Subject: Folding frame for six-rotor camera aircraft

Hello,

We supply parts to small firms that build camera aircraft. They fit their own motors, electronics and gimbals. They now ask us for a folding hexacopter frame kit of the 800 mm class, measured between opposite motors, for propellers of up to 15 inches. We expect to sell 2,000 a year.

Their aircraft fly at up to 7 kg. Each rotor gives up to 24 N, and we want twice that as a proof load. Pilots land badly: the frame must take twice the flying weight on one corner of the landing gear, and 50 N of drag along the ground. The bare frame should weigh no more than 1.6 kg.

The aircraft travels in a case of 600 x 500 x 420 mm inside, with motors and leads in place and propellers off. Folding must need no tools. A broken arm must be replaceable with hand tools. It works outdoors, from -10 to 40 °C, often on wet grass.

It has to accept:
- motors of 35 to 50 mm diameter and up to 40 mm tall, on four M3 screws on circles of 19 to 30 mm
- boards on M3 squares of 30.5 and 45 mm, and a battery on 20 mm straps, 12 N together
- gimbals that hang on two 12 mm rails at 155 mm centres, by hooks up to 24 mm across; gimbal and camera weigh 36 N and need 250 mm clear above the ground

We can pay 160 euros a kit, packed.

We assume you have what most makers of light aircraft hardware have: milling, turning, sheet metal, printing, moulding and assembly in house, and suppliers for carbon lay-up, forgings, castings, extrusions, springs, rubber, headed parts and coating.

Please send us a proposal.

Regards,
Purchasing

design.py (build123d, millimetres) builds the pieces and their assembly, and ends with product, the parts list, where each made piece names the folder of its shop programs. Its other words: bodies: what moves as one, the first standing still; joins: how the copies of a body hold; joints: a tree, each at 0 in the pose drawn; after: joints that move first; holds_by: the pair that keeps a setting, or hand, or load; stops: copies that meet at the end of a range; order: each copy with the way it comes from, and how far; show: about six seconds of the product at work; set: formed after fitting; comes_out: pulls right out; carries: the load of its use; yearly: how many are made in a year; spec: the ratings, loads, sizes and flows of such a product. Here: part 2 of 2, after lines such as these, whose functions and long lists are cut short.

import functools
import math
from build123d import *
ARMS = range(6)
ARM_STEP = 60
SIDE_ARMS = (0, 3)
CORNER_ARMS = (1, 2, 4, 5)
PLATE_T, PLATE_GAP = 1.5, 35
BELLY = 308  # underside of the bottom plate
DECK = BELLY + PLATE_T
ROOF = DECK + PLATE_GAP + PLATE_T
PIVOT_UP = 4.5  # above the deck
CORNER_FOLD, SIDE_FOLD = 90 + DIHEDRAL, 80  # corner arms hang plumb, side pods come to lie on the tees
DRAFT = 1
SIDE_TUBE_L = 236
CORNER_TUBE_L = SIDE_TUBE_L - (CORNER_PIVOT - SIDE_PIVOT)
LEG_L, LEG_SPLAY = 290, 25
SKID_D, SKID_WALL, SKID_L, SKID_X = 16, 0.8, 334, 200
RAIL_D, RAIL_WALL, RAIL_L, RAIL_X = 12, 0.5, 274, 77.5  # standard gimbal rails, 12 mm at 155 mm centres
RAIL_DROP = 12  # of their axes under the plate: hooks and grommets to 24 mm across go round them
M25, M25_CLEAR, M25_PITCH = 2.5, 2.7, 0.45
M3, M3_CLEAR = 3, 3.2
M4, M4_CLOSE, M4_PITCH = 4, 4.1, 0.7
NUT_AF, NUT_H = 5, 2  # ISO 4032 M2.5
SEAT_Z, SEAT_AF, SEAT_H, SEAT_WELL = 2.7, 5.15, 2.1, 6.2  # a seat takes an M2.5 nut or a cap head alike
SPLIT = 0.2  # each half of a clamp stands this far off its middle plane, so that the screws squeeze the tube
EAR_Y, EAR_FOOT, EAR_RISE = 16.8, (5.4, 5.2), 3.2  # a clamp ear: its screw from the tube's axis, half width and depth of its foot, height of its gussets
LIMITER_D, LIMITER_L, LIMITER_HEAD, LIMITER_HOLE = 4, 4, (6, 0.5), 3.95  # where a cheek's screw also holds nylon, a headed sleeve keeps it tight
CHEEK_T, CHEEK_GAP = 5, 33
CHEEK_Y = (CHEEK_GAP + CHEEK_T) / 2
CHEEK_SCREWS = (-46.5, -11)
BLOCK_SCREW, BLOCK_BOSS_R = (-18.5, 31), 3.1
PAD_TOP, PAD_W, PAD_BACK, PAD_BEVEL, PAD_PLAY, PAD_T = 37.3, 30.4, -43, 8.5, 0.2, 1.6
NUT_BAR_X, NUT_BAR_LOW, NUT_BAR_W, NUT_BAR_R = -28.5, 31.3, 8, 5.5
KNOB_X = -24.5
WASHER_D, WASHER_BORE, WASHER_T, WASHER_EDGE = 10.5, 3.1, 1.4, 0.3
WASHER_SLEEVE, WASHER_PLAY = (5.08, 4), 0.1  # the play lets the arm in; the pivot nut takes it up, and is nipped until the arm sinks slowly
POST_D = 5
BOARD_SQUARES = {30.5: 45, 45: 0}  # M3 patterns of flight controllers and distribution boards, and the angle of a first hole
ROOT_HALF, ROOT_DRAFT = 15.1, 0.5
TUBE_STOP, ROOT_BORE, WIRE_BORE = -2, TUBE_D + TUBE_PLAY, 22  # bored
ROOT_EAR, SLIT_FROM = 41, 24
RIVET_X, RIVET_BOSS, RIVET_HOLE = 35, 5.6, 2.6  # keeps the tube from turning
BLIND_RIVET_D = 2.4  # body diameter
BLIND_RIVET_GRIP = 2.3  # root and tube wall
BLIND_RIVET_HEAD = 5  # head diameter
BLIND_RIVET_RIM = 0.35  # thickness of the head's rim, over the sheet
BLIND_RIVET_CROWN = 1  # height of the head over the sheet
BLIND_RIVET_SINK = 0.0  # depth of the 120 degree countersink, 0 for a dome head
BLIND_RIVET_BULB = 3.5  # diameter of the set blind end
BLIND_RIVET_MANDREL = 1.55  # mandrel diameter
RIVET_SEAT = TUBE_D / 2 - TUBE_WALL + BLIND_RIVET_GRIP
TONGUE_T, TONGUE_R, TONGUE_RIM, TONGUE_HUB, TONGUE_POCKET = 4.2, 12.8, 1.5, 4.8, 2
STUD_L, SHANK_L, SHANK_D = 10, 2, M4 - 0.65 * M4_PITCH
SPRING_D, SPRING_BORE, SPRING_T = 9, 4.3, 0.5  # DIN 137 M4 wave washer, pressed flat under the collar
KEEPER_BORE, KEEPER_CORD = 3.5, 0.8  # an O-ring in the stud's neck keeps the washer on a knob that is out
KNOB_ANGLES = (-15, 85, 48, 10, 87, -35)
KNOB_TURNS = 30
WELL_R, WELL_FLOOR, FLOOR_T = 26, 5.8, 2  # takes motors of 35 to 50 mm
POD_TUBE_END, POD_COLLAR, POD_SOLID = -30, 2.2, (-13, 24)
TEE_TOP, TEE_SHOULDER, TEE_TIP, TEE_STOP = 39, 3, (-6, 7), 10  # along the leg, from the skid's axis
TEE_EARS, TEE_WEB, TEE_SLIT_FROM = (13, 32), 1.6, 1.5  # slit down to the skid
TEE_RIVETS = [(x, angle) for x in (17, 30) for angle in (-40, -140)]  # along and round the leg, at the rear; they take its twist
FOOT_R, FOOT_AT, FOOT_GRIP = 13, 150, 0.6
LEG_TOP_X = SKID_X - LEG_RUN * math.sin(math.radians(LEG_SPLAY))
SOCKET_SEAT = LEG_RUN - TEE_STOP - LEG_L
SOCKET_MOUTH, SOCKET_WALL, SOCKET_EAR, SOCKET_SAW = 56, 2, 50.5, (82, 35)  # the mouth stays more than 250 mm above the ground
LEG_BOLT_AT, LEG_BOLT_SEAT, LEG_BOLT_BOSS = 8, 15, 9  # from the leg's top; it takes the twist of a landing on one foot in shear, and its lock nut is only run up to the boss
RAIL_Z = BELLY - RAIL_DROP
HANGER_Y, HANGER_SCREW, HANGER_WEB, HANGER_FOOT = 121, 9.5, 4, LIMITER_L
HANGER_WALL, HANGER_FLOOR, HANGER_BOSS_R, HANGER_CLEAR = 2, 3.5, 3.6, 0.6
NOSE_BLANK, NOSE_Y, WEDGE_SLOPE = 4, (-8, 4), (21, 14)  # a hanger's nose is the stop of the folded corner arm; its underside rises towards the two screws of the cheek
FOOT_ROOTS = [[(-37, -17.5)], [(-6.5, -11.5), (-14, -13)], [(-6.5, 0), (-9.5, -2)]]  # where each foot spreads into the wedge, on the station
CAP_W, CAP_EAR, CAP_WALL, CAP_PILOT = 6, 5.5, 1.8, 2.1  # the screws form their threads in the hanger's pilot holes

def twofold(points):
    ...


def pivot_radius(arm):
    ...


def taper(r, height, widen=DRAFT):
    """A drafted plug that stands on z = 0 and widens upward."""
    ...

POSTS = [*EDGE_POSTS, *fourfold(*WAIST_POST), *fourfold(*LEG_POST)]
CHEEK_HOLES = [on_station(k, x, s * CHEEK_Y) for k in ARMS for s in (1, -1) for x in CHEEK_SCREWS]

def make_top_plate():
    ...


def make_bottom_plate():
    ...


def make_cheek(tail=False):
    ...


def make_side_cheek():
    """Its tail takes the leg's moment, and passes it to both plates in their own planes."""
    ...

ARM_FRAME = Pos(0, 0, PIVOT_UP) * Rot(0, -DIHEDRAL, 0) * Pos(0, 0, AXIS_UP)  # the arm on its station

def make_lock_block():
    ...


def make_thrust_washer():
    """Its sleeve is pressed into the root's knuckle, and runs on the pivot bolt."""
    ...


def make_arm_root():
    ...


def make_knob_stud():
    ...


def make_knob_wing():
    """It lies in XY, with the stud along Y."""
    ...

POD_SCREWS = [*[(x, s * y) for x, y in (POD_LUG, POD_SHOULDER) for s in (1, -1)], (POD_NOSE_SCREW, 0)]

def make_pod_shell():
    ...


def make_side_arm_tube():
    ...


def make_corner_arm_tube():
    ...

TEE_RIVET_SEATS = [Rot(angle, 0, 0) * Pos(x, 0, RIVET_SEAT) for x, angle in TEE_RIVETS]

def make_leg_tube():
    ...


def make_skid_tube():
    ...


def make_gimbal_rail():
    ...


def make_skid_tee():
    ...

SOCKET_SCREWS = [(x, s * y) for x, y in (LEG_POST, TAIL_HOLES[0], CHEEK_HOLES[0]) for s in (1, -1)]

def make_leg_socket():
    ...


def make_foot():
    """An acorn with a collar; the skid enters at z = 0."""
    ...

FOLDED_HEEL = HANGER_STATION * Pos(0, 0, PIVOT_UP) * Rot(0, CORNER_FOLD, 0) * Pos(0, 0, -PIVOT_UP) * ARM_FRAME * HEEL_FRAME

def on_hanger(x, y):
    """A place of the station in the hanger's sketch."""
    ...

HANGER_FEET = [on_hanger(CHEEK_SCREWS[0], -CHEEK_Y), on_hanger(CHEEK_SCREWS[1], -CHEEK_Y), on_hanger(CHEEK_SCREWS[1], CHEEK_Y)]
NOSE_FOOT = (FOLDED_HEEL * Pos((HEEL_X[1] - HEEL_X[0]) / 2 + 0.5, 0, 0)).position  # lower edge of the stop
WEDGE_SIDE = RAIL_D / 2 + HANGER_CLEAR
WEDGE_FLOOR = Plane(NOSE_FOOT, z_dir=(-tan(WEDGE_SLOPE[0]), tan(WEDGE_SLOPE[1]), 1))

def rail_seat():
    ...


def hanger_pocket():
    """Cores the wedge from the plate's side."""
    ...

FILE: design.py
def make_rail_hanger():
    """The rail runs along Y through the origin. Three cheek screws hold it; beside the rail a hollow wedge runs out into the folded arm's stop."""
    top, front, back = Plane.XY.offset(RAIL_DROP), NOSE_BLANK, HANGER_FEET[0][1]
    with BuildPart() as hanger:
        with BuildSketch(top):
            Polygon((WEDGE_SIDE, on_hanger(front, NOSE_Y[1])[1]), (WEDGE_SIDE, back), (WEDGE_SIDE + HANGER_FLOOR, back), (HANGER_SCREW + HANGER_BOSS_R, -1),
                    on_hanger(CHEEK_SCREWS[1] + 3, HANGER_BOSS_R - CHEEK_Y), on_hanger(front, NOSE_Y[0]), align=None)
        extrude(amount=-2 * RAIL_DROP, taper=DRAFT)
        for plane in (WEDGE_FLOOR, Plane.XY.offset(NOSE_FOOT.Z), -Plane(FOLDED_HEEL)):
            split(bisect_by=plane, keep=Keep.TOP)
        for foot, roots in zip(HANGER_FEET, FOOT_ROOTS):
            for root in roots:
                with BuildSketch(top):
                    SlotCenterPoint((Vector(foot) + Vector(on_hanger(*root))) / 2, foot, 2 * HANGER_BOSS_R)
                extrude(amount=-HANGER_FOOT, taper=DRAFT)
        with BuildSketch(top):  # the saddle
            Rectangle(2 * HANGER_SCREW, HANGER_WEB)
        extrude(amount=SPLIT - RAIL_DROP, taper=DRAFT)
        with Locations(*[(s * HANGER_SCREW, 0, SPLIT) for s in (1, -1)]):
            add(taper(CAP_W / 2, RAIL_DROP - SPLIT))
            add(taper(CAP_PILOT / 2, RAIL_DROP, -ROOT_DRAFT), mode=Mode.SUBTRACT)
        add([hanger_pocket(), rail_seat()], mode=Mode.SUBTRACT)
        with Locations(*[(x, y, RAIL_DROP) for x, y in HANGER_FEET]):
            Cylinder(LIMITER_HOLE / 2, 2 * HANGER_FOOT, mode=Mode.SUBTRACT)
    return hanger.part


def make_mirrored_rail_hanger():
    with BuildPart() as hanger:
        add(mirror(make_rail_hanger(), Plane.YZ, mode=Mode.PRIVATE))
    return hanger.part


def make_rail_cap():
    """Two screws from below draw it against the rail, which runs along Y."""
    with BuildPart() as cap:
        with BuildSketch(Plane.XY.offset(-SPLIT)):
            SlotCenterToCenter(2 * HANGER_SCREW, CAP_W)
        extrude(amount=SPLIT - CAP_EAR, taper=DRAFT)
        with BuildSketch(Plane.YZ):
            Polygon((-CAP_W / 2 + 0.2, 0), (CAP_W / 2 - 0.2, 0), (CAP_W / 2 - 0.4, RAIL_D / 2 + CAP_WALL), (-CAP_W / 2 + 0.4, RAIL_D / 2 + CAP_WALL), align=None)
        revolve(axis=Axis.Y)
        split(bisect_by=Plane.XY.offset(-SPLIT), keep=Keep.BOTTOM)
        add(rail_seat(), mode=Mode.SUBTRACT)
        with Locations(*twofold([(HANGER_SCREW, 0)])):
            Cylinder(M25_CLEAR / 2, 2 * CAP_EAR, mode=Mode.SUBTRACT)
    return cap.part


# ================================================================ bought parts
def screw(d, length, head_d, head_h, key, domed):
    with BuildPart() as part:
        with BuildSketch(Plane.XZ):
            with BuildLine():
                edge = (head_d / 2, head_h * (0.15 if domed else 0.9))
                crown = (head_d * (0.27 if domed else 0.45), head_h)
                Polyline(crown, (0, head_h), (0, -length), (0.38 * d, -length), (d / 2, 0.12 * d - length), (d / 2, 0), (head_d / 2, 0), edge)
                RadiusArc(edge, crown, -0.55 * head_d) if domed else Line(edge, crown)
            make_face()
        revolve(axis=Axis.Z)
        with BuildSketch(Plane.XY.offset(head_h)):
            RegularPolygon(key / 2, 6, major_radius=False)
        extrude(amount=-0.6 * head_h, mode=Mode.SUBTRACT)
    return part.part


def make_button_screw(length):  # ISO 7380 M2.5
    return screw(M25, length, 4.7, 1.4, 1.5, domed=True)


def make_cap_screw(length, d=M25):  # ISO 4762
    return screw(d, length, *{M25: (4.5, 2.5, 2), M3: (5.5, 3, 2.5), M4: (7, 4, 3)}[d], domed=False)


def make_tapping_screw(length):  # pan head, 2.5 mm, for plastics
    with BuildPart() as part:
        with BuildSketch(Plane.XZ):
            Polygon((0, -length), (0.25, -length), (M25 / 2, 2 - length), (M25 / 2, 0), (2.4, 0), (2.4, 1.2), (1.6, 2.07), (0, 2.07), align=None)
        revolve(axis=Axis.Z)
        with BuildSketch(Plane.XY.offset(2.07)):
            for angle in (0, 90):
                Rectangle(2.4, 0.5, rotation=angle)
        extrude(amount=-1.1, mode=Mode.SUBTRACT)
    return part.part


def make_blind_rivet_body():
    bore, back = BLIND_RIVET_MANDREL / 2, -BLIND_RIVET_GRIP
    with BuildPart() as body:
        with BuildSketch(Plane.XZ):
            with BuildLine():
                Polyline((BLIND_RIVET_HEAD / 2, BLIND_RIVET_RIM), (BLIND_RIVET_HEAD / 2, 0), (BLIND_RIVET_D / 2, -BLIND_RIVET_SINK), (BLIND_RIVET_D / 2, back))
                Spline((BLIND_RIVET_D / 2, back), (BLIND_RIVET_BULB / 2, back - 0.4 * BLIND_RIVET_D), (0.54 * BLIND_RIVET_D, back - BLIND_RIVET_D), tangents=((1, 0), (-0.2, -1)))  # swollen by the mandrel
                Polyline((0.54 * BLIND_RIVET_D, back - BLIND_RIVET_D), (bore, back - BLIND_RIVET_D), (bore, BLIND_RIVET_CROWN))
                ThreePointArc((bore, BLIND_RIVET_CROWN), (0.32 * BLIND_RIVET_HEAD, BLIND_RIVET_RIM + 0.72 * (BLIND_RIVET_CROWN - BLIND_RIVET_RIM)), (BLIND_RIVET_HEAD / 2, BLIND_RIVET_RIM))
            make_face()
        revolve(axis=Axis.Z)
    return body.part


def make_blind_rivet_mandrel():
    top, tail = 0.3 * BLIND_RIVET_CROWN, -BLIND_RIVET_GRIP - BLIND_RIVET_D
    with BuildPart() as mandrel:
        with Locations((0, 0, (top + tail) / 2)):
            Cylinder(BLIND_RIVET_MANDREL / 2, top - tail)  # broken off inside the head
        with Locations((0, 0, tail - 0.2 * BLIND_RIVET_D)):
            Cylinder(0.46 * BLIND_RIVET_D, 0.4 * BLIND_RIVET_D)
        fillet(mandrel.edges().group_by(Axis.Z)[0], 0.25 * BLIND_RIVET_D)
    return mandrel.part


def make_nut():
    with BuildPart() as nut:
        with BuildSketch():
            RegularPolygon(NUT_AF / 2, 6, major_radius=False)
            Circle(M25 / 2, mode=Mode.SUBTRACT)
        extrude(amount=NUT_H)
    return nut.part


def make_lock_nut(d):  # ISO 10511
    flats, hexagon, height = {M3: (5.5, 2.4, 4), M4: (7, 3.2, 5)}[d]
    with BuildPart() as nut:
        with BuildSketch():
            RegularPolygon(flats / 2, 6, major_radius=False)
        extrude(amount=hexagon)
        Cylinder(0.95 * flats / 2, height, align=(Align.CENTER, Align.CENTER, Align.MIN))
        chamfer(nut.edges().sort_by(Axis.Z)[-1], 0.4)
        Cylinder(d / 2, 2 * height, mode=Mode.SUBTRACT)
    return nut.part


def make_wave_washer():
    with BuildPart() as washer:
        with BuildSketch():
            Circle(SPRING_D / 2)
            Circle(SPRING_BORE / 2, mode=Mode.SUBTRACT)
        extrude(amount=SPRING_T)
    return washer.part


def make_washer_keeper():
    with BuildPart() as ring:
        Torus((KEEPER_BORE + KEEPER_CORD) / 2, KEEPER_CORD / 2)
    return ring.part


def make_limiter():
    """Its head stands on z = 0."""
    (head, thick), bore = LIMITER_HEAD, M25_CLEAR / 2
    with BuildPart() as limiter:
        with BuildSketch(Plane.XZ):
            Polygon((bore, -LIMITER_L), (LIMITER_D / 2, -LIMITER_L), (LIMITER_D / 2, 0), (head / 2, 0), (head / 2, thick), (bore, thick), align=None)
        revolve(axis=Axis.Z)
    return limiter.part


def make_post():
    with BuildPart() as post:
        with BuildSketch():
            Circle(POST_D / 2)
            Circle(M25 / 2, mode=Mode.SUBTRACT)
        extrude(amount=PLATE_GAP)
    return post.part


# ================================================================ places
FLIP = Rot(180, 0, 0)
SIDES = (1, -1)
stations = [Rot(0, 0, ARM_STEP * k) * Pos(pivot_radius(k), 0, DECK) for k in ARMS]
arms = [station * ARM_FRAME for station in stations]
pods = [arms[k] * Pos(TUBE_STOP + (SIDE_TUBE_L if k in SIDE_ARMS else CORNER_TUBE_L) - POD_TUBE_END, 0, 0) for k in ARMS]
knobs = [stations[k] * Pos(KNOB_X, 0, PAD_TOP + TONGUE_T + SPRING_T) * Rot(0, 0, KNOB_ANGLES[k] - ARM_STEP * k) for k in ARMS]
halves = [Rot(0, 0, angle) for angle in (0, 180)]
tees = [Pos(s * SKID_X, 0, FOOT_R) * Rot(0, -90 - s * LEG_SPLAY, 0) for s in SIDES]
sockets = [half * Pos(LEG_TOP_X, 0, BELLY) * Rot(0, 90 - LEG_SPLAY, 0) * Rot(90, 0, 0) for half in halves]
hangers, mirrored_hangers = [[half * Pos(s * RAIL_X, HANGER_Y, RAIL_Z) for half in halves] for s in SIDES]
pod_seats = [pod * Pos(x, y, 0) for pod in pods for x, y in POD_SCREWS]
root_seats = [arm * Pos(ROOT_EAR, s * EAR_Y, 0) for arm in arms for s in SIDES]
tee_seats = [tee * inward * Pos(x, y, 0) for tee, inward in zip(tees, (Pos(), FLIP)) for x in TEE_EARS for y in (EAR_Y, -EAR_Y)]
tee_rivets = [tee * seat for tee in tees for seat in TEE_RIVET_SEATS]
socket_seats = [socket * Pos(SOCKET_EAR, EAR_Y, 0) for socket in sockets]
leg_bolts = [socket * Pos(SOCKET_SEAT + LEG_BOLT_AT, 0, 0) for socket in sockets]
HEAD, NUT = Pos(0, 0, SEAT_Z), FLIP * Pos(0, 0, SEAT_Z)
CHEEK_OUTSIDE = CHEEK_GAP / 2 + CHEEK_T
FLANGE_HOLES = [(s * x, y) for s in SIDES for x, y in SOCKET_SCREWS]
HANGER_HOLES = [(sx * (RAIL_X + x), sy * (HANGER_Y + y)) for sx, sy in ((1, 1), (-1, 1), (-1, -1), (1, -1)) for x, y in HANGER_FEET]
flange_seats, hanger_seats = [[Pos(x, y, BELLY - LIMITER_L) * FLIP for x, y in holes] for holes in (FLANGE_HOLES, HANGER_HOLES)]
BOTTOM_HOLES = [hole for hole in CHEEK_HOLES + POSTS if all(math.dist(hole, taken) > M25 for taken in FLANGE_HOLES + HANGER_HOLES)]


def across(station, x, y, z):
    """Places on both sides of a station, each with its z pointing away from the arm."""
    return [station * Pos(x, s * y, z) * Rot(-s * 90, 0, 0) for s in SIDES]


pivot_heads, pivot_nuts = zip(*[sorted(across(station, 0, CHEEK_OUTSIDE, PIVOT_UP), key=lambda at: at.position.Y) for station in stations])  # heads to the front


if __name__ == "__main__":
    cheek, side_cheek, block, washer, post = make_cheek(), make_side_cheek(), make_lock_block(), make_thrust_washer(), make_post()
    root, shell, stud, wing = make_arm_root(), make_pod_shell(), make_knob_stud(), make_knob_wing()
    side_tube, corner_tube, leg, skid, rail = make_side_arm_tube(), make_corner_arm_tube(), make_leg_tube(), make_skid_tube(), make_gimbal_rail()
    skid_tee, socket, foot = make_skid_tee(), make_leg_socket(), make_foot()
    hanger, mirrored_hanger, rail_cap, limiter = make_rail_hanger(), make_mirrored_rail_hanger(), make_rail_cap(), make_limiter()
    m25x6, m25x10, cap, nut, tapping = make_button_screw(6), make_button_screw(10), make_cap_screw(8), make_nut(), make_tapping_screw(12)
    m3x50, m3_nut, m4x40, m4_nut = make_cap_screw(50, M3), make_lock_nut(M3), make_cap_screw(40, M4), make_lock_nut(M4)
    spring, keeper, rivet, mandrel = make_wave_washer(), make_washer_keeper(), make_blind_rivet_body(), make_blind_rivet_mandrel()
    assembly = Compound(children=[
        Pos(0, 0, BELLY) * make_bottom_plate(),  # Bottom plate-1
        Pos(0, 0, ROOF - PLATE_T) * make_top_plate(),  # Top plate-1
        *[stations[k] * Pos(0, s * CHEEK_Y, 0) * Rot(90, 0, 0) * cheek for k in CORNER_ARMS for s in SIDES],  # Cheek
        *[stations[k] * Pos(0, s * CHEEK_Y, 0) * Rot(90, 0, 0) * side_cheek for k in SIDE_ARMS for s in SIDES],  # Side cheek
        *[station * block for station in stations],  # Lock block
        *[Pos(x, y, DECK) * post for x, y in POSTS],  # Post
        *[Pos(x, y, ROOF) * m25x6 for x, y in CHEEK_HOLES + POSTS],  # Top screw
        *[Pos(x, y, BELLY) * FLIP * m25x6 for x, y in BOTTOM_HOLES],  # Bottom screw
        *[at * m25x10 for station in stations for at in across(station, BLOCK_SCREW[0], CHEEK_OUTSIDE, BLOCK_SCREW[1])],  # Block screw
        *[at * washer for station in stations for at in across(station, 0, CHEEK_GAP / 2 - WASHER_T - WASHER_PLAY, PIVOT_UP)],  # Thrust washer
        *[at * m3x50 for at in pivot_heads],  # Pivot screw
        *[at * m3_nut for at in pivot_nuts],  # Pivot nut
        *[arm * root for arm in arms],  # Arm root
        *[arms[k] * Pos(TUBE_STOP, 0, 0) * side_tube for k in SIDE_ARMS],  # Side arm tube
        *[arms[k] * Pos(TUBE_STOP, 0, 0) * corner_tube for k in CORNER_ARMS],  # Corner arm tube
        *[seat * HEAD * cap for seat in root_seats],  # Root screw
        *[seat * NUT * nut for seat in root_seats],  # Root nut
        *[at * rivet for at in [arm * Pos(RIVET_X, 0, RIVET_SEAT) for arm in arms] + tee_rivets],  # Rivet
        *[at * mandrel for at in [arm * Pos(RIVET_X, 0, RIVET_SEAT) for arm in arms] + tee_rivets],  # Rivet mandrel
        *[pod * side * shell for pod in pods for side in (Pos(), FLIP)],  # Pod shell
        *[seat * HEAD * cap for seat in pod_seats],  # Pod screw
        *[seat * NUT * nut for seat in pod_seats],  # Pod nut
        *[knob * stud for knob in knobs],  # Knob stud
        *[knob * Rot(90, 0, 0) * wing for knob in knobs],  # Knob wing
        *[knob * Pos(0, 0, -SPRING_T) * spring for knob in knobs],  # Knob washer
        *[knob * Pos(0, 0, KEEPER_CORD / 2 - SHANK_L) * keeper for knob in knobs],  # Washer keeper
        *[at * socket for at in sockets],  # Leg socket
        *[seat * limiter for seat in flange_seats + hanger_seats],  # Screw sleeve
        *[seat * Pos(0, 0, LIMITER_HEAD[1]) * m25x10 for seat in flange_seats],  # Flange screw
        *[seat * HEAD * cap for seat in socket_seats],  # Socket screw
        *[seat * NUT * nut for seat in socket_seats],  # Socket nut
        *[tee * Pos(TEE_STOP, 0, 0) * leg for tee in tees],  # Leg tube
        *[at * Pos(0, 0, LEG_BOLT_SEAT) * m4x40 for at in leg_bolts],  # Leg bolt
        *[at * FLIP * Pos(0, 0, LEG_BOLT_SEAT) * m4_nut for at in leg_bolts],  # Leg nut
        *[tee * skid_tee for tee in tees],  # Skid tee
        *[seat * HEAD * cap for seat in tee_seats],  # Tee screw
        *[seat * NUT * nut for seat in tee_seats],  # Tee nut
        *[tee * Pos(0, -SKID_L / 2, 0) * Rot(0, 0, 90) * skid for tee in tees],  # Skid tube
        *[half * Pos(SKID_X, s * FOOT_AT, FOOT_R) * Rot(-s * 90, 0, 0) * foot for half in halves for s in SIDES],  # Foot
        *[half * Pos(RAIL_X, -RAIL_L / 2, RAIL_Z) * Rot(0, 0, 90) * rail for half in halves],  # Gimbal rail
        *[at * hanger for at in hangers],  # Rail hanger
        *[at * mirrored_hanger for at in mirrored_hangers],  # Mirrored rail hanger
        *[seat * Pos(0, 0, LIMITER_HEAD[1]) * m25x10 for seat in hanger_seats],  # Hanger screw
        *[at * rail_cap for at in hangers + mirrored_hangers],  # Rail cap
        *[at * Pos(s * HANGER_SCREW, 0, -CAP_EAR) * FLIP * tapping for at in hangers + mirrored_hangers for s in SIDES],  # Rail screw
    ])


# ================================================================ product
def copies(piece, group=0, each=1):
    """The names of one group of a piece's copies, such as the five screws of the third pod."""
    return [f"{piece}-{group * each + n + 1}" for n in range(each)]


def way(place, x, y, z):
    """A direction of a place, in the product's frame."""
    return [round(v, 6) for v in (place * Pos(x, y, z)).position - place.position]


def point(place):
    return list(place.position)


def put(names, direction=None, travel=30):
    names = [names] if isinstance(names, str) else names
    return {"put": names, "from": direction, "travel": travel} if direction else {"put": names}


def arm_tube(k):
    return f"Side arm tube-{SIDE_ARMS.index(k) + 1}" if k in SIDE_ARMS else f"Corner arm tube-{CORNER_ARMS.index(k) + 1}"


def arm_copies(k):
    counts = {"Arm root": 1, "Thrust washer": 2, "Root screw": 2, "Root nut": 2, "Rivet": 1, "Rivet mandrel": 1, "Pod shell": 2, "Pod screw": 5, "Pod nut": 5}
    return [arm_tube(k), *[name for piece, each in counts.items() for name in copies(piece, k, each)]]


def station_steps(k):
    """Both cheeks are screwed to the lock block's shoulders before they meet the plates, whose holes leave them room."""
    cheeks = copies("Side cheek", SIDE_ARMS.index(k), 2) if k in SIDE_ARMS else copies("Cheek", CORNER_ARMS.index(k), 2)
    sides = [way(stations[k], 0, s, 0) for s in SIDES]
    return [
        {"group": f"station {k + 1}", "steps": [
            put(copies("Lock block", k)),
            *[put(name, side, 15) for names in (cheeks, copies("Block screw", k, 2)) for name, side in zip(names, sides)]]},
        put(f"@station {k + 1}", UP)]


def arm_steps(k):
    out, up, down = way(arms[k], 1, 0, 0), way(arms[k], 0, 0, 1), way(arms[k], 0, 0, -1)
    upper, lower = copies("Pod shell", k, 2)
    return [
        {"group": f"arm {k + 1}", "steps": [
            put(copies("Arm root", k)), *[put(name, way(arms[k], 0, s, 0), 10) for name, s in zip(copies("Thrust washer", k, 2), SIDES)],
            put(arm_tube(k), out, 60), put(copies("Root nut", k, 2), down), put(copies("Root screw", k, 2), up),
            put(copies("Rivet", k) + copies("Rivet mandrel", k), up),
            put(lower, down), put(upper, up), put(copies("Pod nut", k, 5), down), put(copies("Pod screw", k, 5), up, 40)]},
        put(f"@arm {k + 1}", way(stations[k], 1, 0, 0), 60),
        put(copies("Pivot screw", k), way(pivot_heads[k], 0, 0, 1), 52), put(copies("Pivot nut", k), way(pivot_nuts[k], 0, 0, 1), 10),
        {"group": f"knob {k + 1}", "steps": [put(copies("Knob stud", k)), put(copies("Knob wing", k), UP, 15),
                                             put(copies("Knob washer", k), DOWN, 15), put(copies("Washer keeper", k), DOWN, 15)]},
        put(f"@knob {k + 1}", UP, 20)]


def leg_steps(k):
    each = len(TEE_RIVETS)
    seat = tee_seats[k * 2 * len(TEE_EARS)]
    return [
        {"group": f"leg {k + 1}", "steps": [
            put(copies("Skid tee", k)), put(copies("Skid tube", k), [0, -1, 0], SKID_L), put(copies("Leg tube", k), way(tees[k], 1, 0, 0), 40),
            put(copies("Tee nut", k, 4), way(seat, 0, 0, -1)), put(copies("Tee screw", k, 4), way(seat, 0, 0, 1)),
            *[put(copies("Rivet", len(ARMS) + n) + copies("Rivet mandrel", len(ARMS) + n), way(tee_rivets[n], 0, 0, 1), 15) for n in range(k * each, (k + 1) * each)],
            *[put(name, way(halves[k], 0, s, 0)) for name, s in zip(copies("Foot", k, 2), SIDES)]]},
        put(f"@leg {k + 1}", way(sockets[k], 1, 0, 0), 50),
        put(copies("Leg bolt", k), way(sockets[k], 0, 0, 1), 45), put(copies("Leg nut", k), way(sockets[k], 0, 0, -1), 15),
        put(copies("Socket nut", k), way(sockets[k], 0, 0, -1), 15), put(copies("Socket screw", k), way(sockets[k], 0, 0, 1), 15)]


def made(folder, material, finish, **more):
    return {"folder": folder, "material": material, "finish": finish, **more}


def bought(name):
    return {"bought": name, "finish": "stainless steel"}  # A2, for wet grass


def thread(male, d, pitch, start, end):
    return {"male": male, "d": d, "pitch": pitch, "from": list(start), "to": list(end)}


UP, DOWN = [0, 0, 1], [0, 0, -1]
NYLON, BLACK, ORANGE, PLATE_GREY, ANODISED = "PA6-GF30", "#1e1e21 plastic", "#ffa318 plastic", "#7c7c80 plastic", "#16171d anodised"
ALLOY, LAMINATE = "aluminium 6061-T6", "phenolic laminate"
RIVET = "black blind rivet ISO 15977 2.4 x 6"
PATCH = "with locking patch DIN 267-28"
HANGERS = {1: ("Rail hanger-1", "Rail cap-1", "Gimbal rail-1"), 2: ("Mirrored rail hanger-1", "Rail cap-3", "Gimbal rail-2"),  # under each corner arm
           4: ("Rail hanger-2", "Rail cap-2", "Gimbal rail-2"), 5: ("Mirrored rail hanger-2", "Rail cap-4", "Gimbal rail-1")}
SLEEVED = [*[(f"Leg socket-{k + 1}", copies("Screw sleeve", k, len(SOCKET_SCREWS))) for k in range(2)],
           *[(hanger, copies("Screw sleeve", len(FLANGE_HOLES) // len(HANGER_FEET) + n, len(HANGER_FEET))) for n, (hanger, *_) in enumerate(HANGERS.values())]]
UNDONE = 360 * KNOB_TURNS
FOLDS = [SIDE_FOLD if k in SIDE_ARMS else CORNER_FOLD for k in ARMS]
LOCKS_IN, LOCKS_OUT = [{f"lock {k + 1}": angle for k in ARMS} for angle in (0, UNDONE)]
SPREAD, FOLDED = [{f"fold {k + 1}": share * FOLDS[k] for k in ARMS} for share in (0, 1)]

# The kit is sold bare: it has no motors, boards, battery or cables, and its joints are worked by hand.
product = {
    "name": "Folding hexacopter frame, 800 mm",
    "yearly": 2000,
    "pieces": {
        "Bottom plate": made("bottom_plate", LAMINATE, PLATE_GREY),
        "Top plate": made("top_plate", LAMINATE, PLATE_GREY),
        "Cheek": made("cheek", "aluminium A380", "aluminium"),
        "Side cheek": made("side_cheek", "aluminium A380", "aluminium"),
        "Lock block": made("lock_block", ALLOY, "aluminium", threads=[thread(False, M4, M4_PITCH, (KNOB_X, 0, PAD_TOP), (KNOB_X, 0, NUT_BAR_LOW))]),
        "Thrust washer": made("thrust_washer", "acetal (POM)", "#f0661e plastic"),
        "Arm root": made("arm_root", NYLON, BLACK),
        "Side arm tube": made("side_arm_tube", ALLOY, ANODISED),
        "Corner arm tube": made("corner_arm_tube", ALLOY, ANODISED),
        "Pod shell": made("pod_shell", NYLON, BLACK),
        "Knob stud": made("knob_stud", "stainless steel 304", "stainless steel", threads=[thread(True, M4, M4_PITCH, (0, 0, -SHANK_L), (0, 0, -STUD_L))]),
        "Knob wing": made("knob_wing", NYLON, ORANGE),
        "Leg socket": made("leg_socket", NYLON, BLACK),
        "Leg tube": made("leg_tube", ALLOY, ANODISED),
        "Skid tee": made("skid_tee", NYLON, BLACK),
        "Skid tube": made("skid_tube", ALLOY, ANODISED),
        "Foot": made("foot", "rubber EPDM", "black rubber"),
        "Gimbal rail": made("gimbal_rail", ALLOY, ANODISED),
        "Rail hanger": made("rail_hanger", NYLON, BLACK),
        "Mirrored rail hanger": made("mirrored_rail_hanger", NYLON, BLACK),
        "Rail cap": made("rail_cap", NYLON, BLACK),
        "Post": {"bought": "aluminium round spacer M2.5 x 35, threaded, outside 5", "material": ALLOY, "finish": ANODISED, "grams": 1.4,
                 "threads": [thread(False, M25, M25_PITCH, (0, 0, 0), (0, 0, PLATE_GAP))]},
        **{name: bought(f"ISO7380 M2.5x6 {PATCH}") for name in ("Top screw", "Bottom screw")},
        **{name: bought(f"ISO7380 M2.5x10 {PATCH}") for name in ("Block screw", "Flange screw", "Hanger screw")},
        "Screw sleeve": {"bought": "headed compression limiter for M2.5, knurled, 2.7 x 4 x 4, head 6", "material": ALLOY, "finish": ANODISED, "grams": 0.1},
        "Rail screw": bought("TAPPING 2.5x12"),
        "Pivot screw": bought("ISO4762 M3x50"),
        "Pivot nut": bought("ISO10511 M3"),
        "Leg bolt": bought("ISO4762 M4x40"),
        "Leg nut": bought("ISO10511 M4"),
        "Knob washer": {"bought": "DIN137 M4", "finish": "stainless steel"},
        "Washer keeper": {"bought": "ORING 3.5x0.8", "material": "rubber NBR", "finish": "black rubber"},
        "Rivet": {"bought": RIVET, "material": "aluminium AlMg3.5", "finish": ANODISED, "grams": 0.08, "set": True},
        "Rivet mandrel": {"bought": RIVET, "material": "mild steel", "finish": "blackened steel", "grams": 0.1, "set": True},
        **{f"{name} screw": bought(f"ISO4762 M2.5x8 {PATCH}") for name in ("Root", "Pod", "Socket", "Tee")},
        **{f"{name} nut": bought("ISO4032 M2.5") for name in ("Root", "Pod", "Socket", "Tee")},
    },
    "bodies": {
        "frame": ["Bottom plate-1"],
        **{f"arm {k + 1}": arm_copies(k) for k in ARMS},
        **{f"knob {k + 1}": [name for piece in ("Knob stud", "Knob wing", "Knob washer", "Washer keeper") for name in copies(piece, k)] for k in ARMS},
    },
    "joins": [
        *[[sleeve, holder, "press"] for holder, sleeves in SLEEVED for sleeve in sleeves],
        *[[name, *copies("Arm root", k), "press"] for k in ARMS for name in copies("Thrust washer", k, 2)],
        *[[arm_tube(k), name, "clamp"] for k in ARMS for name in copies("Arm root", k) + copies("Pod shell", k, 2)],
        *[[*copies("Rivet", k), *copies("Rivet mandrel", k), "crimp"] for k in range(len(ARMS) + len(tee_rivets))],  # the set body closes on the mandrel's stub
        *[[*copies("Knob wing", k), *copies("Knob stud", k), "overmould"] for k in ARMS],
        *[[*copies("Leg tube", k), name, "clamp"] for k in range(2) for name in copies("Leg socket", k) + copies("Skid tee", k)],
        *[[*copies("Skid tube", k), *copies("Skid tee", k), "clamp"] for k in range(2)],
        *[[name, *copies("Skid tube", k), "press"] for k in range(2) for name in copies("Foot", k, 2)],
        *[[rail, name, "clamp"] for *halves_of_clamp, rail in HANGERS.values() for name in halves_of_clamp],
    ],
    "joints": [
        *[{"name": f"fold {k + 1}", "type": "hinge", "on": "frame", "moves": f"arm {k + 1}", "at": point(stations[k] * Pos(0, 0, PIVOT_UP)),
           "axis": way(stations[k], 0, 1, 0), "range": [0, FOLDS[k]], "after": {f"lock {k + 1}": UNDONE},
           "holds_by": [*copies("Knob washer", k), *copies("Arm root", k)]} for k in ARMS],
        *[{"name": f"lock {k + 1}", "type": "screw", "on": "frame", "moves": f"knob {k + 1}", "at": point(knobs[k]), "axis": UP,
           "pitch": M4_PITCH, "range": [0, UNDONE], "comes_out": True} for k in ARMS],
    ],
    "stops": [
        *[{"joint": f"fold {k + 1}", "at": 0, "between": [*copies("Arm root", k), *copies("Lock block", k)]} for k in ARMS],
        *[{"joint": f"fold {k + 1}", "at": CORNER_FOLD, "between": [*copies("Arm root", k), HANGERS[k][0]]} for k in CORNER_ARMS],
        *[{"joint": f"fold {k + 1}", "at": SIDE_FOLD, "between": [copies("Pod shell", k, 2)[1], *copies("Skid tee", n)]} for n, k in enumerate(SIDE_ARMS)],
    ],
    "order": [
        put("Bottom plate-1"),
        *[step for k in ARMS for step in station_steps(k)], put(copies("Post", 0, len(POSTS)), UP),
        put(copies("Bottom screw", 0, len(BOTTOM_HOLES)), DOWN),
        *[step for holder, sleeves in SLEEVED for step in ({"group": f"sleeved {holder}", "steps": [put(holder), put(sleeves, DOWN, 10)]}, put(f"@sleeved {holder}", DOWN))],
        put(copies("Flange screw", 0, len(FLANGE_HOLES)) + copies("Hanger screw", 0, len(HANGER_HOLES)), DOWN, 15),
        put(copies("Gimbal rail", 0, 2), [0, -1, 0], RAIL_L + 40), put(copies("Rail cap", 0, 4), DOWN), put(copies("Rail screw", 0, 8), DOWN),
        put("Top plate-1", UP), put(copies("Top screw", 0, len(CHEEK_HOLES + POSTS)), UP),
        *[step for k in range(2) for step in leg_steps(k)],
        *[step for k in ARMS for step in arm_steps(k)],
    ],
    "show": [
        {"move": LOCKS_OUT, "seconds": 0.9}, {"move": FOLDED, "seconds": 1.5}, {"move": LOCKS_IN, "seconds": 0.6},
        {"move": LOCKS_OUT, "seconds": 0.6}, {"move": SPREAD, "seconds": 1.5}, {"move": LOCKS_IN, "seconds": 0.9},
    ],
    "carries": [{"on": copies("Gimbal rail", 0, 2), "newtons": 36}, {"on": ["Bottom plate-1"], "newtons": 12}],  # gimbal with camera, battery and boards
    "spec": {"grams": 1200, "size": [885, None, None], "mates": [["Bottom plate-1", f"holes {square}"] for square in BOARD_SQUARES],
             "loads": [*[{"on": copies("Pod shell", k, 2)[0], "newtons": 48, "way": UP, "at": point(pods[k] * Pos(0, 0, WELL_FLOOR))} for k in (0, 1)],  # twice a rotor's full thrust
                       {"on": "Foot-1", "newtons": 140, "way": UP},  # twice the flying weight, landed on one foot
                       {"on": "Skid tube-1", "newtons": 50, "way": [0, 1, 0]}]},  # drag of a drifting landing
}
